**Twin welding arms for a compact cell**

**Who and why**
- Dealers who build welding cells need two six-axis MIG welding arms on one shared stand, so that both sides of a part are welded at once.
- We build industrial arms in small series. Our shop cuts gears but can't grind tooth flanks.
- Volume: 250 sets a year (500 arms).

**Each arm**
- Payload 6 kg, with its centre of mass up to 100 mm in front of the tool face and 50 mm off its axis.
- Reach 1,373 mm, from waist axis to wrist centre.
- At least 130°/s on the three main axes and 350°/s on the three wrist axes.
- Waist turn at least 300°; wrist bend at least 105° each way with the torch fitted.
- Repeatability 0.1 mm at the wire.
- Welds with 1.2 mm wire at 350 A.

**The set**
- Both arms serve one fixture. Its middle lies 900 mm in front of the stand's centre and 600 mm above the cell frame.
- Stand without arms: at most 750 mm wide and 460 mm deep.
- Complete set up to 460 kg; no single lift over 180 kg.

**Must fit**
- Tool face: ISO 9409-1-40-4-M6.
- Cell frame: two groups of four M16 bolts, each group 124 × 310 mm, group centres 436 mm apart.
- Supply: 200 V three-phase from the dealer's cabinet.

**Safety and service**
- No axis may sink when power fails, in any pose.
- Position is kept through three years without power.
- Dealers grease and zero every axis on site with hand tools.

**Environment**
- Indoors, in spatter, fume and grinding dust.

## Design

The axes are J1 waist, J2 shoulder, J3 elbow, J4 forearm roll, J5 wrist bend and J6 tool twist.

## Two arms on a narrow stand

**1. The arms lean outward by 30°.** A foot is 290 mm square, so upright arms on a 750 mm stand could be 460 mm apart at most. Round the shoulder one arm spans 322 mm, from the J2 motor's cap to the ridge on the upper arm. That leaves 138 mm between them, before hoses and before either arm turns. With the feet 390 mm apart and a 30° lean, the shoulders stand 840 mm apart. The price is that gravity now loads the waist too, and that each arm pushes down its slope with 150 kg × 9.81 × sin 30° = 736 N. Two 12 mm dowels under each base locate it and hold it on the slope.

**2. The stand is a welded roof.** Two 18 mm pads lie on two 10 mm gables. These stand on a 10 mm shelf, over two hollow legs and a central pipe. All the welded pieces are S235. The pads are faced after welding, because heat would pull a finished face out of true.

## What each axis must hold

**3. The static loads come from the stretched arm.** I estimate 18 kg for the upper arm, 16 for the elbow, 10 for the feeder, 8 for the forearm and 3 for the wrist. These are to be confirmed by weighing.

- J2: (18×0.3 + 16×0.6 + 10×0.4 + 8×0.95 + 3×1.22 + 6×1.42) × 9.81 = 380 N·m; rated 550.
- J1: the same masses 0.15 m further out, times sin 30°: 235 N·m before the turret's own weight; rated 470.
- J3: (8×0.35 + 3×0.62 + 6×0.82) × 9.81 = 94 N·m; rated 167.
- J4 and J5: 6 × 9.81 × 0.206 = 12 N·m; rated 39 and 15.
- J6: 6 × 9.81 × 0.05 = 3 N·m; rated 11.

Reach is 150 + 600 + √(615² + 100²) = 1,373 mm.

## Gears without ground teeth

**4. J1 to J3 use bought cycloidal reducers, and at J1 our own gears come before the reducer.** The J1 spur pair has 0.2 mm of play at 80 mm radius. As a last stage it would let the wrist centre move 3.4 mm at full reach. Ahead of the 32.54:1 reducer it allows 0.1 mm.

**5. J1 has a hollow reducer with its motor 100 mm to one side.** A motor on the axis would push the harness outside, where it would have to wind through 340°. Here it rises through a 42 mm bore. J2 and J3 have their motors on the axis, driving 145.61:1 and 121:1.

**6. J4 is hollow as well.** A 36/48-tooth pair drives a hollow 50:1 strain-wave unit, with a 21 mm cable bore through the middle.

**7. J5 has its motor crosswise in the forearm, with three spur stages of 51:1.** A motor at the elbow would need a shaft down the forearm, where the J6 cables run. A bevel stage would need gears that a plain hobber can't cut. No reducer follows these gears, so the last two wheels are split and sprung. Eight springs × 95 N × 28 mm = 21 N·m, which keeps the output mesh closed above the rated 15.

**8. J6 is a motor straight into a 50:1 strain-wave unit**, with the motor inside the wrist housing.

## A one-sided arm

**9. The upper arm is a single casting beside the joints.** A fork would need a second wall and bearing on the side where the J2 and J3 motors stand. The reducers' own bearings take the tilting load. Upper arm, elbow, forearm and wrist are A356 aluminium, since J2 has to lift them. Base and turret are cast iron, because they lie below that joint.

**10. The wire feeder rides behind the upper arm.** On the stand, its torch cable would have to follow every axis. Here the cable is 1,320 mm long, and the feeder adds 10 × 0.4 × 9.81 = 39 N·m at J2.

## Cables past the joints

**11. The harness loops over the elbow outside the arm.** It crosses the arm's plane on a bent steel guide, in the one sector that the arm never enters. At J5 the J6 leads pass through the hollow trunnion and lie in flat spirals, so that bending winds them and doesn't twist them.

**12. Welding current stays out of the arm.** A 14 mm phenolic disc separates torch and flange. The neck is 14 × 2.5 mm copper tube. Its threaded end has 75 mm² left, so 350 A is 4.6 A/mm² there.

## Stopping and remembering

**13. All six motors have spring-applied brakes**, because on a slope every axis can carry weight. The tightest is J5: 0.65 N·m × 51.3 = 33 N·m against 12.

**14. The J1 hard stop is meant to bend.** A soft 21 mm pin meets a hardened peg. I estimate that 220 J is taken up within 8°, or 17 mm, which means about 13 kN. The pin is then renewed. J2 and J3 have solid pins with polyurethane buffers.

**15. Four AA cells on each base keep the turn count.** The sleeping encoder boards draw 0.12 mA. Two pairs of 2.5 Ah give 5 Ah / 0.12 mA, over four years.

## Making it, at 500 arms a year

- **Castings:** sand moulds suit this number. The upper arm has open pockets and needs no core. Joint faces and bores are milled.
- **Gears:** 16MnCr5, turned, hobbed and case-hardened. Bores and seats are ground, flanks are not.
- **Motor shafts, trunnion, flange:** C45, turned. The trunnion's bearing seat is ground.
- **Steel plates:** laser-cut S235; guide and harness holders are also bent.
- **Motors:** aluminium housings and shields around bought windings, brakes and bearings.
- **Encoder caps:** moulded in PC-ABS, with drafted domes.
- **Bought:** reducers, bearings, seals, connectors, feeder, torch body, collision mount.

## Order of assembly and service

1. Build and close each motor on the bench; pinions are pressed on while the shaft stands on its own collar, so no force passes a bearing.
2. Weld the stand and face its pads. Dowel and bolt on the bases.
3. Fit the J1 reducer, the warmed centre gear, the turret and the J1 motor.
4. Fit the J2 reducer, upper arm and J2 motor.
5. Hang the wrist in the forearm's fork, pass the J6 plugs out through the trunnion, then fit the J6 drive, the other J5 gears and the J5 motor.
6. Build the elbow onto the forearm and bolt both to the upper arm.
7. Lay the harness, fill with grease, then fit feeder and torch.

For service, J1 to J5 have grease nipples and outlet plugs, and J6 has two flush plugs. A gauge in two reamed holes zeroes each axis; for J5 the cable cover comes off. Threads for eyebolts let arms and stand be lifted apart.

## Check against the brief

- **Payload:** met statically on every axis; J5 is tightest, at 12 of 15 N·m, or about 13 with the wrist, whose reducer adds 0.68 × 9.81 × 0.07 = 0.5. At J1 even a 100 kg turret 0.15 m off the axis would add only 74 N·m.
- **Reach:** met, 1,373 mm.
- **Speed:** the gearing is laid out for 150 to 170°/s and 400 to 520°/s. To be tested: at these speeds the motors of J1 to J4 run above the point where their rated power and torque meet. J2's turns at 3,883 rpm against 2,785. At the brief's 130°/s J2 needs 380 × 2.27 = 863 W of its 1.4 kW, before losses; the maker's torque curves must confirm it, or J2 needs a faster winding.
- **Waist turn:** 340°, met for one arm alone. The slack cable bows are to be tested at both ends, and the controller must keep the arms apart.
- **Wrist bend:** 120° in the worse direction before the torch meets the forearm; the torch cable's slack there is to be tested.
- **Repeatability:** to be tested, and missed if the load reverses: J1's gears alone then allow 0.1 mm at the wrist centre, and J5's motor mesh 0.09 mm at the wire. J1's reducer can add an arcminute, usual for its kind, or 0.4 mm at full reach, which no sprung gear ahead of it takes up. The controller must therefore be set to bring every axis to a seam from the same side each time, so that the play always lies the same way at the seam's start. A load that reverses within the seam still means a miss; to cure it, J1 to J3 need reducers with far less than 0.25 arcminutes of play, J1 also a split centre gear, and J5 a split first wheel.
- **Wire and current:** feeder and torch are sized for 1.2 mm and 350 A; heating is to be tested.
- **Common fixture:** its middle is 860 mm from each shoulder with the waist at zero, and the wrist centre reaches 1,223. A free path to each seam is to be tested.
- **Stand:** met, 681 × 415 mm.
- **Mass:** by estimate 2 × 150 + 115 = 415 of 460 kg, which weighing must confirm, as the margin is under a tenth. The heaviest lift is met, at 150 of 180 kg.
- **Tool face, frame bolts:** met, with four M6 on a 40 mm circle, and 18 mm holes at 124 × 310 mm in soles 436 mm apart. The shelf leaves only 85 mm above the soles, so the frame bolts need a spanner.
- **Supply:** the motors are wound for 200 V. Their amplifiers, and the 5, 24 and 42 V for encoders, brakes and feeder, must be in the cabinet, which isn't part of this design.
- **Power failure:** the brakes hold about 2.5 times the static load or more; how far an axis drops while they close is to be tested. The brief allows no sinking, so the amplifiers must hold each axis on stored energy until its brake has closed.
- **Position memory:** over four years by calculation; to be tested.
- **Greasing and zeroing on site:** every axis has its grease ports and gauge holes; access with harness and torch fitted is to be tested.
- **Spatter and dust:** joints have lip seals and O-rings; to be tested.

Weak spots still open:
- J4 to J6 have no hard stops. With torch and feeder fitted, only the controller keeps J2 under 145°, J3 between −165° and 70°, and J5 within 125°, or 120° with the nozzle toward the forearm. They need safety-rated limits there, or stops of their own, before release.
- The open feed head is live while welding, so the cell needs its fence. In the dealer's cabinet, the fence's gate must switch off the welding source as well as the drives, so that nobody can reach a live head. Our wiring notes don't include that yet.
- The reducers' bolt circles are estimates, to be checked against the delivered units.
- The torch cable bends to a radius of 3 to 3.5 diameters, which is tight. Its maker must allow that radius, or the cable needs a longer, wider bow.

design.py (build123d, millimetres) builds the pieces and their assembly, and ends with product, the parts list, where each made piece names the folder of its shop programs. Its other words: bodies: what moves as one, the first standing still; joins: how the copies of a body hold; joints: a tree, each at 0 in the pose drawn; flexible: thin and springy; couples: gears, screws, belts and cables; cables: drawn only; order: each copy with the way it comes from, and how far; show: about six seconds of the product at work; stands: false if it is held, hung or bolted down; mounted: what a wall, door or bench holds; yearly: how many are made in a year; spec: the ratings, loads, sizes and flows of such a product; drives: what moves each axis; tools: tool points with their payload. Part 1 of 5:

FILE: design.py
"""Two six-axis MIG welding arms (6 kg, 1373 reach) on a roof-shaped riser.

An arm's own frame has z along the waist axis, -y forward and +x toward the upper arm.
"""
import math
from bisect import bisect
from collections import defaultdict, namedtuple
from functools import cache
from itertools import accumulate

from build123d import *


WAYS = {"+X": Vector(1, 0, 0), "-X": Vector(-1, 0, 0), "+Y": Vector(0, 1, 0), "-Y": Vector(0, -1, 0), "+Z": Vector(0, 0, 1), "-Z": Vector(0, 0, -1)}
Metric = namedtuple("Metric", "pitch clear head key sink")
METRIC = {2: Metric(0.4, 2.2, 3.8, 1.5, 4.5), 2.5: Metric(0.45, 2.9, 4.5, 2, 5), 3: Metric(0.5, 3.4, 5.5, 2.5, 6), 4: Metric(0.7, 4.5, 7, 3, 8),
          5: Metric(0.8, 5.5, 8.5, 4, 10), 6: Metric(1, 6.6, 10, 5, 11), 8: Metric(1.25, 9, 13, 6, 14), 10: Metric(1.5, 11, 16, 8, 18),
          12: Metric(1.75, 13.5, 18, 10, 20), 16: Metric(2, 18, 24, 14, 32)}  # ISO 4762 screws and their holes
WASHERS = {"Washer M3": (3.2, 7, 0.5), "Washer M4": (4.3, 9, 0.8), "Washer M6": (6.4, 12, 1.6), "Washer M8": (8.4, 16, 1.6), "Washer M10": (10.5, 20, 2),
           "Washer M16": (17, 30, 3), "Seal washer M10": (10.7, 16, 1.5)}
Holes = namedtuple("Holes", "kind way points d depth pitch blind sink sink_depth", defaults=(0, False, 0, 0))  # way: out of the work
Slot = namedtuple("Slot", "plane width depth")  # it runs along the plane's x
Seat = namedtuple("Seat", "way centre steps leads", defaults=((0,),))  # a stepped bore: (diameter, depth) from its mouth; the steps that have a lead-in
Turned = namedtuple("Turned", "outside inside", defaults=((),))  # (radius, z) with z rising
Gear = namedtuple("Gear", "module teeth z0 z1")
Key = namedtuple("Key", "width length sunk")  # DIN 6885 A, square
LEAD_IN, SLIP, PRESS, RUN = 0.5, 0.04, 0.03, 0.05  # chamfer; play of a pilot; interference; gap inside a bought unit
KEY_FIT, TUBE_PRESS, PIN_PRESS, RUBBER_FIT = 0.02, 0.08, 0.04, 0.2  # interference of P9 keyseats, the cable tube, stop pins and rubber parts
END_FLOAT = 0.2  # behind the second bearing of a gear shaft
SLOT_TRAVEL = 1  # of a dowel in its slot
BACKLASH, DRILL_POINT = 0.05, 140  # of a module; degrees
# The flanks of all spur gears are hobbed and case-hardened, but not ground afterwards


def facing(way, at=(0, 0, 0)):
    return Plane(origin=at, x_dir=(0, 1, 0) if "X" in way else (1, 0, 0), z_dir=WAYS[way])


def polar(radius, angle):
    return radius * math.cos(math.radians(angle)), radius * math.sin(math.radians(angle))


def ring(way, centre, diameter, angles):
    return [facing(way, centre).from_local_coords(polar(diameter / 2, a)) for a in angles]


def evenly(count, start=0):
    return [start + k * 360 / count for k in range(count)]


def fourfold(x, y, z):
    return [(x, y, z), (-y, x, z), (-x, -y, z), (y, -x, z)]


def tapped(way, points, size, depth, blind=True, pitch=None, sink=0, sink_depth=0):
    return Holes("tap", way, [Vector(p) for p in points], size, depth, pitch or METRIC[size].pitch, blind, sink, sink_depth)


def drilled(way, points, d, depth, blind=False, sink=0, sink_depth=0):
    return Holes("drill", way, [Vector(p) for p in points], d, depth, 0, blind, sink, sink_depth)


def clearance(way, points, size, depth, sink_depth=0, sink=0):
    return drilled(way, points, METRIC[size].clear, depth, False, sink or METRIC[size].sink * bool(sink_depth), sink_depth)


def reamed(way, points, d, depth, blind=True):
    return Holes("ream", way, [Vector(p) for p in points], d, depth, 0, blind)


def hole_and_slot(way, dowels, depth):
    """What takes two dowels: a reamed hole places the piece, and a slot that points at the hole clocks it."""
    first, second = dowels.points
    return reamed(way, [first], dowels.d, depth), Slot(Plane(second, first - second, WAYS[way]), dowels.d, depth)


def under(holes):
    """Where holes come out of their piece."""
    return [p - WAYS[holes.way] * holes.depth for p in holes.points]


def steps(z, *lengths, edge=LEAD_IN, inside=False):
    """The profile of (diameter, up to z) steps, with every outer corner chamfered."""
    points, metal = [], edge if inside else -edge
    for k, (d, end) in enumerate(lengths):
        free = [not 0 <= n < len(lengths) or (lengths[n][0] - d) / metal > 2 for n in (k - 1, k + 1)]
        points += [(d / 2 + metal, z), (d / 2, z + edge)] if free[0] else [(d / 2, z)]
        points += [(d / 2, end - edge), (d / 2 + metal, end)] if free[1] else [(d / 2, end)]
        z = end
    return points


def coned(profile, drop, length):
    """A shaft's profile, ending in the long lead-in that a seal's lip needs."""
    (r, _), (_, end) = profile[-2:]
    return [*profile[:-2], (r, end - length), (r - drop, end)]


def tip(gear):
    return gear.module * (gear.teeth + 2)


def centres(a, b):
    return a.module * (a.teeth + b.teeth) / 2


# ---- Axes
SHOULDER = Vector(0, -150, 450)
UPPER_ARM, ELBOW_RISE, FOREARM, WRIST = 600, 100, 615, 100
POSE = {"left": (0, 0, 5, 12, 18, 4), "right": (0, 0, 5, -12, 18, -13)}
# The bare arm's ranges. On the riser, with feeder and torch, the controller keeps J2 under 145,
# J3 between -165 and 70, and J5 within 125 while the torch lies in its plane (120 with the nozzle toward the forearm).
RANGES = ((-170, 170), (-90, 160), (-225, 90), (-190, 190), (-140, 140), (-360, 360))  # from upper arm upright, forearm level
SPEEDS = (150, 160, 170, 400, 400, 520)
TORQUES = ((470, 1225), (550, 1500), (167, 412), (39, 98), (15, 45), (11, 33))  # rated, peak: the lesser of motor and reducer
J1_RATIO, J2_RATIO, J3_RATIO, WAVE_RATIO = 32.54, 145.61, 121, 50

# ---- Riser
LEAN, FOOT_X, FOOT_Z = 30, 195, 215
SLOPE = math.tan(math.radians(LEAN))
RISER_DEPTH = 360
PAD_T, PAD_EAVES, PAD_REAR = 18, 168, 225  # faced after welding
SUPPLY_TAPS = {name: tapped("+Z", [(x, 200, 0)], 20, PAD_T, blind=False, pitch=1.5) for name, x in (("Weld socket", 112), ("Conduit coupling", -112))}
HOIST_TAPS = tapped("+Z", [(-180, y, 0) for y in (-120, 120)], 16, PAD_T, blind=False)  # DIN 580 eyebolts lift the bare riser
PAD_RIDGE = FOOT_X / math.cos(math.radians(LEAN)) - PAD_T * SLOPE
GABLE_T, GABLE_HALF, GABLE_Y = 10, 305, 155
GABLE_TOP = FOOT_Z + FOOT_X * SLOPE - PAD_T / math.cos(math.radians(LEAN))
SHELF_W, SHELF_D, SHELF_T, SHELF_Z = 630, 344, 10, 110
SOLE_W, SOLE_D, SOLE_T, SOLE_HOLE, SOLE_PITCH = 196, 380, 25, 18, (124, 310)
LEG_W, LEG_D, LEG_WALL, LEG_R, LEG_X = 180, 260, 6, 12, 218
HOLD_D, HOLD_Y = 6.5, (-100, 100)  # holes inside the legs, for the machining fixture
SHELF_HOLDS = drilled("+Z", [(x, y, SHELF_T) for x in (-LEG_X, LEG_X) for y in HOLD_Y], HOLD_D, SHELF_T)
SOLE_HOLDS = drilled("+Z", [(0, y, SOLE_T) for y in HOLD_Y], HOLD_D, SOLE_T)
COLUMN_D, COLUMN_WALL, COLUMN_Y = 220, 8, -55
TAG_W, TAG_H, TAG_T, TAG_R, TAG_X, TAG_Z = 84, 62, 1.5, 8, 160, 154

# ---- Bearings (bore, outside, width) and lip seals
BEARINGS = {"686": (6, 13, 5), "688": (8, 16, 5), "6900": (10, 22, 6), "6002": (15, 32, 9), "6204": (20, 47, 14),
            "6705": (25, 32, 4), "6807": (35, 47, 7), "6809": (45, 58, 7), "6812": (60, 78, 10)}
SEALS = {8: (14, 4), 15: (26, 7), 20: (38, 7), 25: (35, 4), 35: (42, 4), 48: (62, 8)}
CORD, GROOVE_W, GROOVE_DEPTH = 2, 2.8, 1.6  # O-rings, squeezed by a fifth
WAVE_GAP, WAVES = 1, 3  # wave washers hold each rotor against its front bearing: fitted height, waves
WAVE_WASHERS = {32: (1.9, 0.4, 63), 22: (1.6, 0.3, 37), 13: (1.4, 0.18, 14)}  # by the bearing's outside: free height, strip, N as fitted


def housed(name):
    """The H7 bore in which a bearing's standing outer ring slides."""
    return BEARINGS[name][1]


def journal(d):
    """The k5 seat that grips a bearing's turning inner ring."""
    return d + (0.004 if d <= 18 else 0.008)


# ---- Encoder, the same on all motors
BOARD_D, BOARD_T, BOARD_FLAT, BOARD_BORE, BOARD_SCREWS = 35, 1.6, 13, 6, ((0, 14), (0, -14))
BOARD_PLUG = (10.3, 0, 4.5)  # mouth of the lead's socket
BOARD_RELIEF = (34, 21, 5.5, 1)  # length, width, corner, depth
BOARD_PINS, BOARD_PIN_HOLE = ((5.5, 13.5), (5.5, -13.5)), 2.05
TAIL_D, TAIL, TAIL_FLAT = 5, 8, (2.1, 4)  # flat: from the axis, length
DISC_D, DISC_Z, DISC_HUB = 16, (5, 7.5), (8, 1.2)  # hub: diameter, floor


class Motor:
    """One frame size of servo motor. z = 0 is its mounting face, the shaft points to -z, the sockets to +x. Its inside is."""

    def __init__(self, name, **sizes):
        self.name = name
        self.__dict__.update(sizes)
        self.shield_z = self.flange_t + self.housing
        self.back = self.shield_z + self.shield_t
        self.room = (self.flange_t + self.spigot, self.shield_z - self.spigot)
        (front_d, _, front_w), (rear_d, rear_od, rear_w) = BEARINGS[self.front], BEARINGS[self.rear]
        self.key_z = -self.shaft + 2 + self.key.length / 2
        self.brake_z = self.room[1] - self.brake[1]
        self.rotor_z = (self.room[0] + 4, self.room[0] + self.stator[1] - 4)
        self.flat = (self.hub_d / 2 - 0.8, self.brake_z - 1, self.room[1])  # from the axis, from z, to z
        self.groove_d = self.pilot[0] + 4 + CORD
        self.mount_holes = clearance("+Z", fourfold(self.mount_at, self.mount_at, self.flange_t), self.mount, self.flange_t)
        self.tie_taps = tapped("+Z", fourfold(*self.tie_at, self.flange_t), self.tie, self.flange_t, blind=False)
        self.tie_holes = clearance("+Z", fourfold(*self.tie_at, self.back), self.tie, self.shield_t, self.back - self.flange_t + 2 * self.tie - self.tie_length)
        self.cap_holes = clearance("+Z", fourfold(*self.cap_at, self.back + self.rim)[::self.cap_step], self.small, self.rim)
        self.cap_groove_d = self.cap[0] - CORD  # on motors that stand in the open, an O-ring lies under the wall of the cap's dome
        self.cap_taps = tapped("+Z", under(self.cap_holes), self.small, self.shield_t, blind=False)
        self.brake_holes = clearance("+Z", ring("+Z", (0, 0, self.back), self.brake[0] - 7, (135, 315)), self.small, self.shield_t + self.spigot, self.small + 1.5)
        self.brake_taps = tapped("+Z", under(self.brake_holes), self.small, self.brake[1] / 2, blind=False)
        self.board_taps = tapped("+Z", [(x, y, self.back) for x, y in BOARD_SCREWS], 2, 5.5)
        self.board_dowels = reamed("+Z", [(x, y, self.back) for x, y in BOARD_PINS], 2, 4)
        self.tail_tap = tapped("+Z", [(0, 0, self.back + TAIL)], 2, 5.5)
        self.tail_flat = (TAIL_FLAT[0], self.back + TAIL - TAIL_FLAT[1], self.back + TAIL)
        self.earth_tap = tapped("+X", [(self.flange_w / 2, 0, self.flange_t / 2)], 3, 6.5)  # on motors without sockets
        seal_od, seal_w = SEALS[front_d]
        self.front_seat = Seat("+Z", (0, 0, self.room[0]), ((housed(self.front), front_w), (seal_od - 2.5, self.room[0] + self.pilot[1])))
        self.seal_seat = Seat("-Z", (0, 0, -self.pilot[1]), ((seal_od, seal_w + LEAD_IN),))
        self.rear_seat = Seat("-Z", (0, 0, self.room[1]), ((rear_od, rear_w + WAVE_GAP),))
        self.tail_hole = drilled("+Z", [(0, 0, self.back)], BOARD_BORE, self.shield_t + self.spigot - rear_w - WAVE_GAP)
        self.lead_well = drilled("+Z", [(self.well_x, 0, self.back)], 4, self.shield_t / 2 + 1, blind=True)
        power, signal = [(self.width / 2, 0, self.brake_z + 3)], [(self.width / 2, 0, self.back - self.port_down)]  # the signal port passes under the cap's O-ring
        wall, reach = (self.width - self.stator[0]) / 2 + 1.5, self.width / 2 - self.well_x
        self.power_port = tapped("+X", power, 16, wall, blind=False, pitch=1.5) if self.sockets else drilled("+X", power, 5, wall)
        self.signal_port = tapped("+X", signal, 8, reach - 3, pitch=1) if self.sockets else drilled("+X", signal, 3.5, reach, blind=True)
        pin_d, _, pin_reach = self.pin  # diameter, length, and how far it reaches into the stator's keyway
        self.pin_hole = reamed("+X", [(self.width / 2, 0, self.room[0] + self.stator[1] / 2)], pin_d, (self.width - self.stator[0]) / 2 + pin_reach, blind=False)
        self.spindle = Turned(steps(-self.shaft, (self.shaft_d + self.press, -self.shoulder), (journal(front_d), self.room[0]), (self.collar_d, self.rotor_z[0]),
                                    (self.seat_d, self.rotor_z[1] + 1), (self.hub_d, self.room[1]), (journal(rear_d), self.room[1] + rear_w), (TAIL_D, self.back + TAIL), edge=0.3))


LARGE = Motor("Large", rating="200 V 1.4 kW 4.8 Nm", width=112, corners=122, flange_w=116, flange_r=8, flange_t=20, pilot=(80, 8), mount=8, mount_at=49,
              housing=105, shield_t=15, spigot=3, cap=(98, 36), wall=2.5, rim=3.5, cap_step=1, cap_at=(49, -26), tie=5, tie_at=(49, 26), tie_length=120, small=4, cap_screw=10, brake_screw=20,
              stator=(96, 66), rotor_d=52, brake=(80, 28), shaft=70, shoulder=25, shaft_d=18, collar_d=28, seat_d=25, hub_d=19, key=Key(6, 32, 3.5),
              front="6204", rear="6002", press=PRESS, shrink=0.1, pin=(4, 8, 1.5), holds=8, well_x=43, port_down=7.5, sockets=True, grams=(2300, 750, 850, 90))
MEDIUM = Motor("Medium", rating="200 V 0.6 kW 1.9 Nm", width=80, corners=86, flange_w=84, flange_r=8, flange_t=12, pilot=(60, 6), mount=6, mount_at=35,
               housing=86, shield_t=12, spigot=3, cap=(67, 34), wall=2, rim=3, cap_step=1, cap_at=(34.5, -18), tie=4, tie_at=(34.5, 18), tie_length=100, small=3, cap_screw=8, brake_screw=16,
               stator=(66, 52), rotor_d=36, brake=(54, 22), shaft=42, shoulder=13, shaft_d=13, collar_d=20, seat_d=17, hub_d=13, key=Key(5, 20, 3),
               front="6002", rear="6900", press=PRESS, shrink=0.1, pin=(4, 8, 1.5), holds=3, well_x=28, port_down=6.8, sockets=True, grams=(800, 260, 300, 35))
SMALL = Motor("Small", rating="200 V 0.15 kW 0.32 Nm", width=48, corners=49, flange_w=50, flange_r=5, flange_t=9, pilot=(24, 2.5), mount=3, mount_at=20,
              housing=51, shield_t=8, spigot=2, cap=(39.6, 16), wall=1.5, rim=1.5, cap_step=2, cap_at=(21, -9), tie=2.5, tie_at=(20.5, 8.8), tie_length=60, small=2.5, cap_screw=6, brake_screw=10,
              stator=(38, 31), rotor_d=20, brake=(33, 14), shaft=21, shoulder=10, shaft_d=6, collar_d=10.4, seat_d=9, hub_d=8, key=Key(2, 8, 1.2),
              front="688", rear="686", press=0.016, shrink=0.07, pin=(2, 6, 1), holds=0.65, well_x=15.5, port_down=4, sockets=False, grams=(160, 45, 70, 8))
POWER_PLUG = dict(thread=16, pitch=1.5, body=24, height=22, tail=28)  # angled circular connectors: height of the lead's axis, length of the outlet
SIGNAL_PLUG = dict(thread=8, pitch=1, body=12, height=16, tail=20)

# ---- Base
BASE_H, BASE_R, BASE_TOP_R, BASE_WALL, BASE_LID = 218, 139, 135, 9, 18
FOOT_W, FOOT_T, FOOT_R, FOOT_PITCH = 290, 20, 26, 240
FOOT_HOLES = clearance("+Z", fourfold(FOOT_PITCH / 2, FOOT_PITCH / 2, FOOT_T), 16, FOOT_T, 2)
FIXTURE_HOLES = drilled("+Z", [(x, y, FOOT_T) for x in (-132, 132) for y in (-88, 88)], 6.5, FOOT_T)  # for the machining fixture
PAD_TAPS = tapped("+Z", under(FOOT_HOLES), 16, PAD_T, blind=False)
PAD_DOWELS = reamed("+Z", [(x, -128, 0) for x in (-90, 90)], 12, 12)  # they place the base and hold it on the slope
FOOT_DOWELS = reamed("-Z", PAD_DOWELS.points, 12, 13)
SIDES = {"-X": -1, "+X": 1}
EYE_Z, BASE_PAD_D = 155, 44  # pads inside the wall
EYE_TAPS = {w: tapped(w, [(s * BASE_R, 0, EYE_Z)], 12, 31, blind=False, sink=32, sink_depth=4.5) for w, s in SIDES.items()}  # DIN 580 eyebolts lift the folded arm
PORCH_W, PORCH_H, PORCH_Y, WINDOW, WINDOW_Z = 184, 196, 165, (136, 136, 12), 104  # connector box at the rear
PANEL = (170, 168, 5)
PANEL_FACE = PORCH_Y + PANEL[2]
PANEL_HOLES = clearance("+Y", [(x, PANEL_FACE, WINDOW_Z + z) for x in (-76, 76) for z in (-75, 75)], 5, PANEL[2])
PANEL_TAPS = tapped("+Y", under(PANEL_HOLES), 5, 13)
INLETS = {name: Vector(x, PANEL_FACE, z) for name, x, z in (("power", 48, 86), ("signal", -10, 86), ("welding", -54, 112))}
INLET_FLANGE, INLET_BODY, INLET_CUT = (43, 93, 4), (43, 73, 29), (35, 60, 2)  # size 10B bulkhead housing, EN 175301-801
INLET_HOLES = clearance("+Z", [(x, y, INLET_FLANGE[2]) for x in (-16, 16) for y in (-41.5, 41.5)], 4, INLET_FLANGE[2])
INLET_TAPS = tapped("+Y", [INLETS[name] + (p.X, 0, p.Y) for name in ("power", "signal") for p in INLET_HOLES.points], 4, PANEL[2], blind=False)
FEEDER_SOCKET_TAP = tapped("+Y", [INLETS["welding"]], 24, PANEL[2], blind=False, pitch=1)
GAS_TAP = tapped("+Y", [(-54, PANEL_FACE, 76)], 10, PANEL[2], blind=False, pitch=1)
EARTH_TAP = tapped("+Y", [(-54, PANEL_FACE, 50)], 5, PANEL[2], blind=False)
BASE_EARTH_TAP = tapped("+Y", [(-54, PORCH_Y, 10)], 6, 13)
BASE_HOLDER = Vector(0, 70, BASE_H - BASE_LID)
BATTERY_AT, BATTERY_BOX, CELL_PITCH = Vector(0, PANEL_FACE, 158), (84, 26, 57), 16
BATTERY_HOLES = clearance("+Z", [(x, 0, BATTERY_BOX[2] + 3) for x in (-37, 37)], 4, BATTERY_BOX[2] + 3)
BATTERY_TAPS = tapped("+Y", [BATTERY_AT + (p.X, 0, 0) for p in BATTERY_HOLES.points], 4, PANEL[2], blind=False)
BATTERY_WAY = drilled("+Y", [BATTERY_AT], 8, PANEL[2])
TUBE_D, TUBE_BORE, TUBE_TOP = 48, 42, 330
CABLE_TUBE = Turned(coned(steps(BASE_H - BASE_LID, (TUBE_D + TUBE_PRESS, BASE_H - 4.5), (54, BASE_H - 1), (TUBE_D, TUBE_TOP)), 1.75, 5),
                    steps(BASE_H - BASE_LID, (TUBE_BORE, TUBE_TOP), inside=True))

# ---- Hard stops, one to five degrees past each range. At J2 and J3: solid pins, pressed to the floor of their holes
PEG_D, PEG_SUNK, PEG_OUT, PIN_D, STOP_BOSS_D, BUFFER_WALL = 16, 26, 18, 30, 56, 5
J2_PIN_SUNK, J2_PIN_SHOULDER, J2_PIN_OUT = 40, 26, 61
BUFFERS, BUFFER_GRIP = {"Small buffer": (PEG_D, 16), "Large buffer": (PIN_D, 34)}, 0.03  # pin, length; share by which the bore is under size
STOP_PEG = Turned(steps(-PEG_SUNK, (PEG_D + PIN_PRESS, PEG_OUT)))
J2_STOP_PIN = Turned(steps(-J2_PIN_SUNK, (PIN_D + PIN_PRESS, 2), (PIN_D + 2, J2_PIN_SHOULDER), (PIN_D, J2_PIN_OUT)))
# At J1 a soft pin in the turret meets a hard peg in the base. Its neck bends at 10 to 16 kN, and takes up the 220 J of the loaded arm
J1_PIN_D, J1_PIN_SUNK, J1_PIN_OUT, J1_PIN_NECK = 26, 40, 49, (21, 4)  # neck: diameter, length of the cone that leads to it
J1_STOP_BOSS = (62, J1_PIN_SUNK + 7)  # diameter, height
J1_STOP_PIN = Turned([*steps(-J1_PIN_SUNK, (J1_PIN_D + PIN_PRESS, LEAD_IN))[:-1], *steps(J1_PIN_NECK[1] - LEAD_IN, (J1_PIN_NECK[0], J1_PIN_OUT))[1:]])
J1_PEG_SUNK, J1_PEG_OUT, J1_PEG_FLATS, J1_PEG_SCREW = 44, 12, 11, 14  # it slips into the iron; a screw, this far down, holds its flats square to the blow
J1_STOP_PEG = Turned(steps(-J1_PEG_SUNK, (PEG_D - SLIP / 2, J1_PEG_OUT)))
J1_PEG_TAP = tapped("-Y", [(0, -PEG_D / 2, -J1_PEG_SCREW)], 6, PEG_D, blind=False)
BASE_STOP = reamed("+Z", [(0, -121, BASE_H)], PEG_D, J1_PEG_SUNK)
BASE_STOP_SCREW = clearance("-Y", [(0, -BASE_TOP_R - 1, BASE_H - J1_PEG_SCREW)], J1_PEG_TAP.d, 10, 1.5)

# ---- Cycloidal reducers: z = 0 is the face of the case that is bolted on
# The bolt circles of all five reducers are estimates, and their dowels and keys are drawn in one with them
# By friction, each circle of J1 to J3 holds its reducer's emergency-stop torque, five times the rated one.
Reducer = namedtuple("Reducer", "d flange spigot_d spigot carrier_d pilot_d case_bolt case_circle case_angles out_bolt out_circle out_angles")
J1_UNIT = Reducer(222, 50, 182, 8, 168, 93, 8, 204, evenly(12), 10, 132, evenly(6, 30))
J2_UNIT = Reducer(183, 35, 150, 22, 132, 60, 8, 167, evenly(16, 11.25), 10, 106, evenly(12, 15))
J3_UNIT = Reducer(145, 29, 116, 30, 100, 40, 6, 132, evenly(8, 22.5), 8, 76, evenly(8, 22.5))
NIPPLE_THREAD, VENT_THREAD, VENT_PITCH = 6, 10, 1  # DIN 71412 nipples; DIN 906 plugs, beyond the gears, are taken out while grease is pumped in
PROUD, PILOT, DOWEL = 2, 4, 6  # the carrier beyond the case; its pilot's length; its dowel
J3_COVER, J1_FOOT_RING = 12, 104
J1_CASE_TAPS = tapped("-Z", ring("+Z", (0, 0, 0), J1_UNIT.case_circle, J1_UNIT.case_angles), J1_UNIT.case_bolt, 18)
J1_CARRIER_HOLES = clearance("-Z", ring("+Z", (0, 0, -J1_UNIT.spigot), J1_UNIT.out_circle, J1_UNIT.out_angles), J1_UNIT.out_bolt, J1_UNIT.spigot + J1_UNIT.flange + PROUD, 16)
J3_GREASE = tapped("-Z", [(0, -J3_UNIT.carrier_d / 2, -J3_UNIT.spigot)], NIPPLE_THREAD, J3_COVER + 1, blind=False)
J3_MOTOR_TAPS = tapped("-Z", fourfold(MEDIUM.mount_at, MEDIUM.mount_at, -J3_UNIT.spigot), MEDIUM.mount, J3_COVER - 1, blind=False)


def case_holes(u):
    return clearance("+Z", ring("+Z", (0, 0, u.flange), u.case_circle, u.case_angles), u.case_bolt, u.flange, u.case_bolt + 0.5)


def carrier_taps(u):
    return tapped("+Z", ring("+Z", (0, 0, u.flange + PROUD), u.out_circle, u.out_angles), u.out_bolt, 19)


def carrier_vent(u):
    return tapped("+Z", [(0, 0, u.flange + PROUD + PILOT)], VENT_THREAD, u.flange + PROUD + PILOT - 24, blind=False, pitch=VENT_PITCH)


BASE_SEAT = Seat("+Z", (0, 0, BASE_H), ((J1_UNIT.pilot_d, PILOT + 0.5), (TUBE_D, BASE_LID)))
BASE_TAPS = tapped("+Z", ring("+Z", (0, 0, BASE_H), J1_UNIT.out_circle, J1_UNIT.out_angles), J1_UNIT.out_bolt, BASE_LID, blind=False)
BASE_DOWEL = reamed("+Z", [(J1_UNIT.out_circle / 2, 0, BASE_H)], DOWEL, 7)
DRAIN_X, DRAIN_Z, DRAIN_RIB = -39, 203, 24  # grease that has passed the reducer leaves through a rib under the lid
J1_DRAIN = tapped("-X", [(-BASE_R, 0, DRAIN_Z)], VENT_THREAD, 16, pitch=VENT_PITCH, sink=14, sink_depth=4.5)
J1_DRAIN_WAYS = drilled("-X", [(J1_DRAIN.sink_depth - BASE_R, 0, DRAIN_Z)], VENT_THREAD - VENT_PITCH, BASE_R + DRAIN_X - 2, blind=True), drilled("+Z", [(DRAIN_X, 0, BASE_H)], 6, BASE_H - DRAIN_Z, blind=True)
# Each axis is mastered with a gauge pin that joins two reamed holes, which are in line at its zero
BASE_ZERO = reamed("+Z", [(*polar(116, 15), BASE_H)], 6, 10)

# ---- Turret
DECK_Z, DECK_TOP, DECK_R = BASE_H + PROUD + J1_UNIT.flange, 318, 125
CENTRE_GEAR, J1_PINION = Gear(2, 80, 0, 16), Gear(2, 20, 0, 18)
GEAR_Z, GEAR_ROOM_D, CEILING, COLLAR_D, COLLAR_TOP = 282, 172, 302, 96, 326
SLEEVE_D, SLEEVE_KEY = 60, Key(10, 16, 6.7)
CENTRE_BLANK = Turned(steps(0, (tip(CENTRE_GEAR), CENTRE_GEAR.z1), (72, CEILING - GEAR_Z - 1), (65, CEILING - GEAR_Z), edge=0.3), steps(0, (SLEEVE_D, CEILING - GEAR_Z), inside=True))
J1_MOTOR_ANGLE = 150
J1_MOTOR = Vector(*polar(centres(CENTRE_GEAR, J1_PINION), J1_MOTOR_ANGLE), 360)
J1_PINION_LENGTH = J1_MOTOR.Z - LARGE.shoulder - GEAR_Z + 1
J1_PINION_BLANK = Turned(steps(0, (tip(J1_PINION), J1_PINION.z1), (33, J1_PINION_LENGTH), edge=0.3), steps(0, (LARGE.shaft_d, J1_PINION_LENGTH), edge=0.3, inside=True))
PLINTH_W, PLINTH_T, PLINTH_FOOT_D, PINION_ROOM_D, PINION_FLOOR = 120, 22, 72, 56, 279
GATE_X = 127  # pad where the casting is gated
CHEEK_X, CHEEK_R, CHEEK_TOE, CHEEK_HEEL = (18, 66), 98, (-98, 278), (-30, 300)  # toe and heel: y, z
BLEND_R, BLEND_Y = 28, -38  # between cheek and deck, from the rim back to y
GUSSET_X, GUSSET = (50, 62), ((-70, 300), (66, 300), (66, 320), (-70, 470))
J2_MOTOR_X, J2_FACE, J2_ROOM = 14, 70, (124, 32)  # room: diameter, x of its floor
J2_CENTRE = SHOULDER + (J2_FACE, 0, 0)
J1_CASE_SEAT = Seat("-Z", (0, 0, DECK_Z), ((J1_UNIT.spigot_d, J1_UNIT.spigot + 2),))
J1_HUB_SEAT = Seat("-Z", (0, 0, CEILING), ((housed("6812"), 10 + END_FLOAT), (70, 11), (SEALS[TUBE_D][0], 19), (TUBE_D + 2, COLLAR_TOP - CEILING)))
J1_MOTOR_SEAT = Seat("+Z", J1_MOTOR, ((LARGE.pilot[0], LARGE.pilot[1] + 2),))
J1_MOTOR_TAPS = tapped("+Z", [J1_MOTOR + p for p in fourfold(LARGE.mount_at, LARGE.mount_at, 0)], LARGE.mount, 14)
PLINTH_BOLTS, NO_BOLTS = (120, 180), (J1_MOTOR_ANGLE, 300)  # two go down through the plinth; pinion and cheek leave no room for two
DECK_HOLES, PLINTH_HOLES = (clearance("+Z", ring("+Z", (0, 0, top), J1_UNIT.case_circle, angles), J1_UNIT.case_bolt, top - DECK_Z, top - DECK_TOP + 5, sink)
                            for top, angles, sink in ((DECK_TOP + 10, [a for a in J1_UNIT.case_angles if a not in PLINTH_BOLTS + NO_BOLTS], 18), (J1_MOTOR.Z, PLINTH_BOLTS, 14)))
DECK_ZERO = reamed("-Z", [p + (0, 0, DECK_Z - BASE_H) for p in BASE_ZERO.points], 6, DECK_TOP - DECK_Z, blind=False)
J2_ZERO = (98, -30)  # radius, angle
CHEEK_ZERO = reamed("+X", ring("+X", J2_CENTRE, 2 * J2_ZERO[0], J2_ZERO[1:]), 6, 14)
J2_CASE_SEAT = Seat("+X", J2_CENTRE, ((J2_UNIT.spigot_d, J2_UNIT.spigot + 1),))
J2_CASE_TAPS = tapped("+X", ring("+X", J2_CENTRE, J2_UNIT.case_circle, J2_UNIT.case_angles), J2_UNIT.case_bolt, 16)
J2_MOTOR_SEAT = Seat("-X", SHOULDER + (J2_MOTOR_X, 0, 0), ((LARGE.pilot[0], J2_ROOM[1] - J2_MOTOR_X),))
J2_MOTOR_BORE = Seat("+X", SHOULDER + (J2_ROOM[1], 0, 0), J2_MOTOR_SEAT.steps)
J2_MOTOR_TAPS = tapped("-X", ring("-X", J2_MOTOR_SEAT.centre, LARGE.mount_at * math.sqrt(8), evenly(4, 45)), LARGE.mount, 14)
J1_STOP = Seat("-Z", Vector(0, 125, DECK_Z), ((J1_PIN_D, J1_PIN_SUNK),))
J2_STOP = Seat("+X", J2_CENTRE + (0, *polar(128, -53.5)), ((PIN_D, J2_PIN_SUNK),))
J1_KNOCK_OUT, J2_KNOCK_OUT = (drilled(stop.way, [stop.centre - WAYS[stop.way] * stop.steps[0][1]], 8, 15) for stop in (J1_STOP, J2_STOP))
J1_GREASE = tapped("+Z", [(-36, -60, DECK_TOP)], NIPPLE_THREAD, DECK_TOP - CEILING, blind=False, sink=18, sink_depth=2)
J2_GREASE = tapped("+Z", [SHOULDER + (39, 0, CHEEK_R)], NIPPLE_THREAD, 12, blind=False, sink=18, sink_depth=2)
J2_GREASE_WAY = drilled("+Z", J2_GREASE.points, 5, CHEEK_R - J2_ROOM[0] / 2 + 2)
SLEEVE_BORE, SUPPLY_BORE, CLIP_T, CLIP_TURN = 38, 26, 2, -22  # clips for the harness's sleeve, and for weld cable and conduit
CLIP_RINGS = {d: (d / 2 + 13, d / 2 + 3) for d in (SLEEVE_BORE, SUPPLY_BORE)}  # from the screw: y, z
CLIP_TAP = tapped("+Z", [(73, 68, DECK_TOP)], 6, 12)
SUPPLY_CLIP_TAP = tapped("+Y", [J1_MOTOR + (0, PLINTH_W / 2, -PLINTH_T / 2)], 6, 12)

# ---- Harness holder: a hat-shaped strap, its cable along its own y
HOLDER_T, HOLDER_W, HOLDER_GAP, HOLDER_SPAN, HOLDER_PITCH, HOLDER_R = 2, 18, 42, 84, 70, 2
HOLDER_HOLES = clearance("+Z", [(s * HOLDER_PITCH / 2, 0, HOLDER_T) for s in (-1, 1)], 5, HOLDER_T)
BASE_HOLDER_TAPS = tapped("+Z", [BASE_HOLDER + (p.X, 0, BASE_LID) for p in HOLDER_HOLES.points], 5, BASE_LID, blind=False)

# ---- Upper arm: origin on J2, z toward J3
ARM_INNER, ARM_PARTING, ARM_OUTER, ARM_RIDGE = 80, 128, 147, 160
ARM_SEAT = J2_FACE + J2_UNIT.flange + PROUD
ARM_PAD_X, ARM_PAD_Z = 74, (368, 460)  # raised seat for equipment on the inner side
ARM_PAD_TAPS = tapped("-X", [(ARM_PAD_X, y, z) for y in (-51.5, 51.5) for z in (390, 438)], 5, 10)
HUB_R, WAIST_R = (92, 72), 1900
RIDGE_Z, GROOVE_FLOOR, HOLDER_Z = (142, 478), 136, (122, 498)
ARM_POCKETS, POCKET_FLOOR = ((112, 234, 102), (246, 344, 94), (356, 508, 92)), 126  # from z, to z, width
ARM_DRAINS = drilled("+X", [(GROOVE_FLOOR, 0, z) for z in (190, 270, 320, 380, 430)], 6.5, GROOVE_FLOOR - POCKET_FLOOR)  # for the machining fixture, then for cable ties
HUB_FLOOR, HUB_RECESS = 127, (132, 100)
HUBS = ((J2_UNIT, 0), (J3_UNIT, UPPER_ARM))
ARM_RECESSES = [Seat("+X", (ARM_OUTER, 0, z), ((d, ARM_OUTER - HUB_FLOOR),)) for d, (_, z) in zip(HUB_RECESS, HUBS)]
ARM_PILOTS = [Seat("-X", (ARM_SEAT, 0, z), ((u.pilot_d, PILOT + 0.5),)) for u, z in HUBS]
ARM_HOLES = [clearance("+X", ring("+X", (HUB_FLOOR, 0, z), u.out_circle, u.out_angles), u.out_bolt, HUB_FLOOR - ARM_SEAT) for u, z in HUBS]
ARM_DOWELS = reamed("-X", [(ARM_SEAT, u.out_circle / 2, z) for u, z in HUBS], DOWEL, 7)
ARM_VENTS = drilled("+X", [(HUB_FLOOR, 0, z) for _, z in HUBS], 14, HUB_FLOOR - ARM_SEAT)  # over the reducers' outlet plugs
J3_ZERO, J3_PEG = (84, 125), (89, 110)  # radius, angle
J3_LUG = (104, J3_PEG[1] + sum(RANGES[2]) / 2 + 180, 42)  # reach, angle, width: it stands in the sector that the elbow's peg never enters
PEG_TRACK = (106, 96)  # radius and floor of the peg's way across the arm
ARM_ZEROS = reamed("-X", [Vector(ARM_SEAT, 0, z) + (0, *polar(*at)) for at, (_, z) in zip((J2_ZERO, J3_ZERO), HUBS)], 6, ARM_PARTING + 4 - ARM_SEAT, blind=False)
ARM_HOLDER_TAPS = tapped("+X", [(ARM_OUTER, p.X, z) for z in HOLDER_Z for p in HOLDER_HOLES.points], 5, 11.5)
SLEEVE_TIES = [Pos(ARM_OUTER + HOLDER_GAP / 2 + 3, 0, z + hand * 20) * Rot(0, hand * 15, 0) for hand, z in zip((-1, 1), HOLDER_Z)]

# ---- Wire feeder, behind the upper arm
BRACKET_T = 6
BRACKET_X = ARM_INNER - BRACKET_T
BRACKET_HOLES = clearance("-X", [(BRACKET_X, y, z) for y in (-45, 45) for z in (240, 350)], 8, BRACKET_T)
ARM_BRACKET_TAPS = tapped("-X", under(BRACKET_HOLES), 8, 18)
# Bracket and case are cut back below, where they pass turret and base with the arm on its rear stop
BRACKET = ((-60, 224), (60, 224), (60, 270), (95, 302), (190, 302), (246, 370), (246, 490), (218, 490), (93, 366), (-60, 366))  # y, z
FEEDER_CASE, FEEDER_X = ((90, 324), (196, 324), (246, 384), (246, 486), (215, 486), (90, 362)), -40
FEEDER_AXIS, WIRE_X, HEAD_X, HEAD_Y, HEAD_Z = (190, 385), 224, (165, 285), (125, 235), (355, 495)
FEEDER_HOLES = clearance("-X", ring("+X", (FEEDER_X, *FEEDER_AXIS), 88, evenly(4)), 6, ARM_INNER - FEEDER_X, ARM_INNER - FEEDER_X - 15)
FEEDER_TAPS = tapped("-X", under(FEEDER_HOLES), 6, 14, blind=False)
FEEDER_BORE, FEEDER_SHAFT, WIRE_Y, WIRE_D = 40, 14, 180, 1.2
PIN_TAP = tapped("+Z", [(WIRE_X, WIRE_Y, HEAD_Z[1])], 16, 14, pitch=1.5)
GUARD, GUARD_X = (64, 132, 3), 242.5
GUARD_HOLES = clearance("-Y", [(GUARD_X, HEAD_Y[0] - GUARD[2], sum(HEAD_Z) / 2 + z) for z in (-58, 58)], 4, GUARD[2])
GUARD_TAPS = tapped("-Y", under(GUARD_HOLES), 4, 9)
VALVE_TAP = tapped("-Z", [(190, 150, HEAD_Z[0])], 10, 12, pitch=1)
TERMINAL_TAP, LUG_T, LUG_END = tapped("-Z", [(248, 146, HEAD_Z[0])], 10, 20, blind=False), 4, (0, -60, 11)
SWITCH_PORT = tapped("+Y", [(30, FEEDER_CASE[2][0], 440)], SIGNAL_PLUG["thread"], 8, pitch=SIGNAL_PLUG["pitch"])  # for the collision switch's lead
FEEDER_SEAM_X, FEEDER_LID_SCREWS = 55, (12, (0.25, 0.75))  # screws: x, shares of the sloping face

# ---- Elbow: origin on J3. Rows: forward, x0, x1, z0, z1, fullness, widest line
ELBOW_BACK, ELBOW_NOSE, ELBOW_FLOOR = 0, -135, -116
ELBOW_ROWS = ((-ELBOW_BACK, -140, 72, 44, 200, 7, 110), (45, -137, 70, 45.5, 197, 6, 110), (90, -122, 66, 47, 188, 4, 106),
              (118, -84, 59, 48, 168, 2.7, 102), (-ELBOW_NOSE, -52, 52, 49, 152, 2, 100))
ELBOW_ROOM = ((-ELBOW_BACK - 5, -129, 40, 53, 191, 3, 103), (45, -125, 39.5, 53.5, 187, 3, 103), (85, -112, 39, 54, 178, 3, 103), (-ELBOW_FLOOR, -68, 38, 55, 156, 2.8, 103))
J3_FACE = ARM_SEAT - PROUD - J3_UNIT.flange
J3_MOTOR_X, ELBOW_DISC_R = J3_FACE - J3_UNIT.spigot, 78
J3_CASE_SEAT = Seat("+X", (J3_FACE, 0, 0), ((J3_UNIT.spigot_d, J3_UNIT.spigot + 3.5),))
J3_CASE_TAPS = tapped("+X", ring("+X", (J3_FACE, 0, 0), J3_UNIT.case_circle, J3_UNIT.case_angles), J3_UNIT.case_bolt, 15)
ELBOW_STOP = reamed("+X", [(J3_FACE, *polar(*J3_PEG))], PEG_D, PEG_SUNK)
ELBOW_ZERO = reamed("+X", [(J3_FACE, *polar(*J3_ZERO))], 6, 10)
STOP_PAD = ((ELBOW_BACK, 50), (ELBOW_BACK, 102), (-40, 100), (-56, 78), (-56, 52))  # y, z; level with the J3 face
TOP_PAD_X, TOP_PAD_Z, TOP_PAD_DEPTH = (-122, 22), (170, 206), 50
J4_GEAR, J4_PINION = Gear(1.5, 48, 86, 100), Gear(1.5, 36, 0, 18)
J4_CASE_D, J4_RING_D, J4_LENGTH, J4_SPIGOT_D, J4_SHAFT_D, J4_KEY, J4_RECESS = 85, 110, 40, 76, 34, Key(6, 14, 3.7), 4  # size 25 hollow unit
J4_SEAT = Seat("-Y", (0, ELBOW_NOSE, ELBOW_RISE), ((J4_CASE_D, J4_RECESS), (52, ELBOW_FLOOR - ELBOW_NOSE)))
J4_FACE = ELBOW_NOSE + J4_RECESS
J4_CASE_CIRCLE, J4_O_RING, J4_RING_CIRCLE = 66, 77, 99
J4_CASE_HOLES = clearance("+Y", ring("-Y", (0, ELBOW_FLOOR + 4, ELBOW_RISE), J4_CASE_CIRCLE, evenly(6, 30)), 5, ELBOW_FLOOR + 4 - J4_FACE, 6)
J4_CASE_TAPS = tapped("-Z", ring("+Z", (0, 0, 0), J4_CASE_CIRCLE, evenly(6, 30)), 5, 10)
J4_RING_HOLES = clearance("-Z", ring("+Z", (0, 0, J4_RECESS + 2), J4_RING_CIRCLE, evenly(6, 30)), 5, J4_LENGTH - J4_RECESS - 2, 13.5, sink=9)
J4_RING_WAY = drilled("+Z", [(-J4_RING_CIRCLE / 2, 0, J4_LENGTH)], 4.5, J4_RING_HOLES.depth)  # the gauge pin passes
NOSE_ZERO = reamed("-Y", [(-J4_RING_CIRCLE / 2, ELBOW_NOSE, ELBOW_RISE)], 4, 7)
PLATE_T, PLATE_X, PLATE_Z, PLATE_R = 20, (-135, 45), (48, 195), 22
PLATE_FACE = ELBOW_BACK + PLATE_T
J4_MOTOR = Vector(-centres(J4_GEAR, J4_PINION), PLATE_FACE, ELBOW_RISE)
PLATE_HOLES = clearance("+Y", [(x, PLATE_FACE, z) for x in (-120, 31) for z in (60, 180)], 6, PLATE_T)
PLATE_TAPS = tapped("+Y", under(PLATE_HOLES), 6, 14)
ELBOW_DOWELS = reamed("+Y", [(-107, ELBOW_BACK, 187), (18, ELBOW_BACK, 54)], 4, 7)
PLATE_DOWEL, PLATE_SLOT = hole_and_slot("-Y", ELBOW_DOWELS, 7)
PIPE_D, PIPE_BORE, PIPE_LENGTH = 25, 21, 194
PLATE_SEAT = Seat("-Y", (0, ELBOW_BACK, ELBOW_RISE), ((housed("6809"), 7 + END_FLOAT), (53, 8), (SEALS[PIPE_D][0], 12.5), (30, PLATE_T)), (0, 2))
PIPE_SEAT = Seat("+Y", (0, PLATE_FACE, ELBOW_RISE), ((housed("6705"), 4.5),))
J4_MOTOR_SEAT = Seat("+Y", J4_MOTOR, ((MEDIUM.pilot[0], PLATE_T),))
J4_PINION_WAY = Seat("-Y", J4_MOTOR - (0, PLATE_T, 0), J4_MOTOR_SEAT.steps)
J4_MOTOR_TAPS = tapped("+Y", ring("+Y", J4_MOTOR, MEDIUM.mount_at * math.sqrt(8), evenly(4, 45)), MEDIUM.mount, 10)
J4_GREASE = tapped("-Y", [(-58, -128, 150)], NIPPLE_THREAD, 22, blind=False, sink=16, sink_depth=10)
J4_VENT, VENT_BOSS = tapped("-Y", [(-3, -126, 169)], VENT_THREAD, 40, blind=False, pitch=VENT_PITCH), (20, 32)  # boss: diameter, length
J4_DRAIN = tapped("+Y", [(-4, PLATE_FACE, 62)], VENT_THREAD, PLATE_T, blind=False, pitch=VENT_PITCH)
# The harness crosses the upper arm's plane on the tongue of a guide, in the one sector that the arm never enters. From there its leads
# lie side by side behind the guide, and pass to the motors through a groove in the housing, where the arm can't reach them
GUIDE_X, GUIDE_T, GUIDE_W, GUIDE_Z, GUIDE_BEND_R = 66, 5, 42, (104, 166), 15
GUIDE_CREST, GUIDE_SLOPE = -120, 30  # y from which the leads slope down; degrees
TONGUE_END, TONGUE_W, TONGUE_R = Vector(140, -201, 90), 22, 8  # end: the middle of its rear edge
GUIDE_BEND_Y, CROSSING = TONGUE_END.Y + GUIDE_BEND_R, (TONGUE_END.Y - GUIDE_T - SLEEVE_BORE / 2, TONGUE_END.Z)
LEAD_GROOVE_Z, LEAD_GROOVE_DEPTH, LEADS_T = 140, 10, 6.5
GUIDE_RAMP = Pos(GUIDE_X, GUIDE_CREST, LEAD_GROOVE_Z) * Rot(GUIDE_SLOPE, 0, 0)
GUIDE_HOLES = clearance("+X", [(GUIDE_X + GUIDE_T, y, 112) for y in (-22, -43, -64)], 5, GUIDE_T)
GUIDE_TAPS = tapped("+X", under(GUIDE_HOLES), 5, 13)
TIE_W, TIE_T, TONGUE_TIES, LEAD_TIE = 7.6, 1.4, (108, 126), 47  # cable ties; x of those on the tongue; how far down the slope the third lies
ELBOW_HOLDER = Vector(57, ELBOW_BACK, LEAD_GROOVE_Z)
ELBOW_HOLDER_TAPS = tapped("+Y", [ELBOW_HOLDER + (0, 0, p.X) for p in HOLDER_HOLES.points], 5, 11.5)
SPINDLE_Y = -112
J4_SPINDLE = Turned(steps(0, (48, J4_GEAR.z0), (tip(J4_GEAR), J4_GEAR.z1), (49, ELBOW_BACK - SPINDLE_Y), (journal(45), ELBOW_BACK + 7 - SPINDLE_Y), edge=0.3),
                    steps(0, (J4_SHAFT_D, ELBOW_BACK + 7 - SPINDLE_Y), inside=True))
J4_PINION_LENGTH = PLATE_FACE - MEDIUM.shoulder - SPINDLE_Y - J4_GEAR.z0
J4_PINION_BLANK = Turned(steps(0, (tip(J4_PINION), J4_PINION.z1), (30, J4_PINION_LENGTH), edge=0.3), steps(0, (MEDIUM.shaft_d, J4_PINION_LENGTH), edge=0.3, inside=True))
J4_PIPE = Turned(coned(steps(0, (journal(PIPE_D), PIPE_LENGTH)), 1.2, 3), steps(0, (PIPE_BORE, PIPE_LENGTH), edge=0.3, inside=True))

# ---- Forearm: origin at the wrist centre. Rows: y, z0, z1, x0, x1, fullness, parting
ROOT = FOREARM + J4_FACE - J4_LENGTH
NOSE_R, ROOT_T, ROOT_COLLAR, FORK_HALF, SIDE, COVER_END = 52, 10, (88, 2), 42, 54, 185
ROOT_BEVEL = [(r, -ROOT_T - ROOT_COLLAR[1] - drop) for r, drop in ((0, 3), (ROOT_COLLAR[0] / 2 - 3, 3), (ROOT_COLLAR[0] / 2, 0))]  # cast, from tube to collar
COVER_SEAM = (0.5, 2)
FOREARM_ROWS = ((-NOSE_R, -52, 52, -90, 82, 8, 0), (60, -52, 52, -90, 82, 8, 0), (125, -51, 51, -89, 82, 7, 0), (185, -48, 48, -75, 71, 5, 0),
                (245, -44, 44, -52, 51, 3, 0), (310, -42, 42, -43, 43, 2.2, 0), (ROOT - 4, -42, 42, -42, 42, 2, 0))
FOREARM_ROOM = ((160, -24, 24, -22, 34, 3, 0), (190, -35, 35, -42, 42, 3.5, 0), (220, -38, 38, -50, 49, 3, 0), (260, -37, 37, -42, 41, 2.6, 0),
                (310, -35, 35, -36, 36, 2.2, 0), (ROOT + 1, -35, 35, -35, 35, 2, 0))
FORK = ((-70, -60), (127, -60), (97, -34), (97, 34), (127, 60), (-70, 60))  # y, z of the gap, bevelled for the wrist's swing
J5_MOTOR_PINION, J5_FIRST, J5_PINION = Gear(1, 18, 0, 11), Gear(1, 64, 0, 7), Gear(1, 20, 7, 20.5)
J5_SECOND, J5_OUTPUT = Gear(1, 76, 0, 4), Gear(1, 76, 55.5, 64.5)

# The last two wheels are split: springs turn a toothed ring on the wheel's hub until ring and wheel grip the pinion's teeth between them.
# Both meshes are free of play up to 20 N m at the wrist, a third over J5's rating
SPLIT_RING, RING_HUB_D, RING_HUB, RING_RECESS = Gear(1, 76, 0, 4), 40, 4, (45, 2)  # recess: diameter, z of its floor
RETAINER, RETAINER_GROOVE = (39, 44, 0.8), 1  # bore, outside, thickness; the groove's width
RING_TWIST = math.degrees(4 * BACKLASH / SPLIT_RING.teeth)
RING_SPRING = dict(wire=1.2, outer=6, active_coils=6, free_length=15.5, fitted_length=12.5, ends="closed")  # 95 N
SPRING_R, SPRING_POCKET, OUTPUT_SPRINGS, SECOND_SPRINGS = 28, (9.2, RING_SPRING["free_length"], 1.6, 3.1), 8, 2  # pocket: width, length, corner, depth
POCKET_SHIFT = (RING_SPRING["free_length"] - RING_SPRING["fitted_length"]) / 2
RING_BLANK = Turned(steps(0, (tip(SPLIT_RING), SPLIT_RING.z1), edge=0.3), steps(0, (RING_HUB_D, RING_RECESS[1]), (RING_RECESS[0], SPLIT_RING.z1), edge=0.3, inside=True))


def with_hub(profile):
    """A wheel's profile, with the grooved hub on which its ring turns."""
    r, z = (RING_HUB_D - SLIP) / 2, profile[-1][1]
    low, high = z + RING_RECESS[1], z + RING_RECESS[1] + RETAINER_GROOVE
    return [*profile, (r, z), (r, low), (RETAINER[0] / 2, low), (RETAINER[0] / 2, high), (r, high), (r, z + RING_HUB - 0.3), (r - 0.3, z + RING_HUB)]


def spring_pockets(count, z, shift, start=0):
    return [Rot(0, 0, a) * Pos(SPRING_R, shift, z) for a in evenly(count, start)]


def winding_hole(gear):
    """A pin through ring and wheel keeps the springs wound until the teeth are in mesh."""
    return drilled("+Z", [(*polar(SPRING_R + 4, 180 / OUTPUT_SPRINGS), gear.z1)], 3, gear.z1 - gear.z0)


OUTPUT_POCKETS, SECOND_POCKETS = spring_pockets(OUTPUT_SPRINGS, J5_OUTPUT.z1, POCKET_SHIFT), spring_pockets(SECOND_SPRINGS, J5_SECOND.z1, POCKET_SHIFT)
RING_POCKETS = spring_pockets(OUTPUT_SPRINGS, 0, -POCKET_SHIFT, -RING_TWIST)
SECOND_Y = centres(J5_OUTPUT, J5_PINION)
FIRST_Y = SECOND_Y + centres(J5_SECOND, J5_PINION)
J5_MOTOR = Vector(-45, FIRST_Y + centres(J5_FIRST, J5_MOTOR_PINION), 0)
MOTOR_POCKET = (60, 60, 11)
WHEEL_BORE, WHEEL_Z, WHEEL_KEY, LAY_LENGTH = 12, 21.5, Key(4, 8, 2.5), 36
LAY_D, _, LAY_W = BEARINGS["6900"]
# The bearing beside each pinion overlaps the wheel that it drives, so it goes on in place, where no anvil reaches. It slides on by hand,
# and is bonded with medium-strength anaerobic retaining compound; the other bearing is pressed on at the bench
LAY_BONDED = LAY_D - SLIP / 2
LAY_SHAFT = Turned(steps(0, (LAY_BONDED, LAY_W), (12.5, J5_PINION.z0), (tip(J5_PINION), J5_PINION.z1), (15, WHEEL_Z),
                         (WHEEL_BORE + PRESS, LAY_LENGTH - LAY_W), (journal(LAY_D), LAY_LENGTH), edge=0.3))
WHEEL_KEY_Z = (WHEEL_Z + LAY_LENGTH - LAY_W) / 2
J5_SECOND_BLANK = Turned(with_hub(steps(0, (tip(J5_SECOND), J5_SECOND.z1), edge=0.3)), steps(0, (WHEEL_BORE, J5_SECOND.z1 + RING_HUB), edge=0.3, inside=True))
TRUNNION_D, TRUNNION_BORE, TRUNNION_X, TRUNNION_CIRCLE, TRUNNION_END, OUTPUT_SCREW_X = 35, 15, 37, 24, 57, 59
TRUNNION_PILOT, TRUNNION_CONE = 32, (39.5, 43)  # a cone of 23 degrees, from x to x, opens the seal's lip as a trunnion goes in
TRUNNION_NOSE = [*steps(TRUNNION_X, (TRUNNION_PILOT - SLIP, SIDE), edge=0.3)[:2], ((TRUNNION_PILOT - SLIP) / 2, TRUNNION_CONE[0]), (journal(TRUNNION_D) / 2, TRUNNION_CONE[1])]
TRUNNION_SCREWS = {"-X": (5, evenly(4, 45)), "+X": (4, (60, 120, 240, 300))}  # size, angles; on +x they flank the channel of the J6 leads
SHIM = (35.1, 38.5, 0.5)  # chosen from 0.1 to 0.8 so that the two bearings of J5 have no end play


def with_nose(shoulder, *lengths):
    """A trunnion's profile: pilot, cone, the journal up to its shoulder, and further steps."""
    return [*TRUNNION_NOSE, *steps(TRUNNION_X, (journal(TRUNNION_D), shoulder), *lengths, edge=0.3)[2:]]


def trunnion_holes(way, end, sink_depth=0):
    size, angles = TRUNNION_SCREWS[way]
    return clearance("+Z", ring("+Z", (0, 0, end), TRUNNION_CIRCLE, angles), size, end - TRUNNION_X, sink_depth)


J5_OUTPUT_BLANK = Turned(with_hub(with_nose(SIDE, (SHIM[1], J5_OUTPUT.z0), (tip(J5_OUTPUT), J5_OUTPUT.z1))))
OUTPUT_END = J5_OUTPUT.z1 + RING_HUB
J5_OUTPUT_HOLES = trunnion_holes("-X", OUTPUT_END, OUTPUT_END - OUTPUT_SCREW_X)
J5_OUTPUT_DOWEL = reamed("-Z", [(TRUNNION_CIRCLE / 2, 0, TRUNNION_X)], 4, 8)
GRIP_D, GRIP_X, GRIP_R = 16, (41, 50), 3.5  # the slit rubber bush that grips the J6 leads in the trunnion: diameter, from x to x, radius of its holes
TRUNNION = Turned(with_nose(SIDE + SHIM[2], (SHIM[1], TRUNNION_END)), steps(TRUNNION_X, (TRUNNION_BORE, TRUNNION_END), inside=True))
GRIP_SEAT = Seat("+Z", (0, 0, TRUNNION_END), ((GRIP_D, TRUNNION_END - GRIP_X[0]),))
TRUNNION_HOLES = trunnion_holes("+X", TRUNNION_END)
EAR_SEATS = {w: Seat(w, (s * SIDE, 0, 0), ((housed("6807"), 7), (SEALS[TRUNNION_D][0], SIDE - FORK_HALF - LEAD_IN), (40, SIDE - FORK_HALF)), (0, 1))
             for w, s in SIDES.items()}  # the gears lie on -x, the cables on +x
LAY_STEPS = ((housed("6900"), LAY_W), (19, LAY_W + 1))
LAY_SEATS = [Seat("-X", (-SIDE, y, 0), LAY_STEPS) for y in (FIRST_Y, SECOND_Y)]
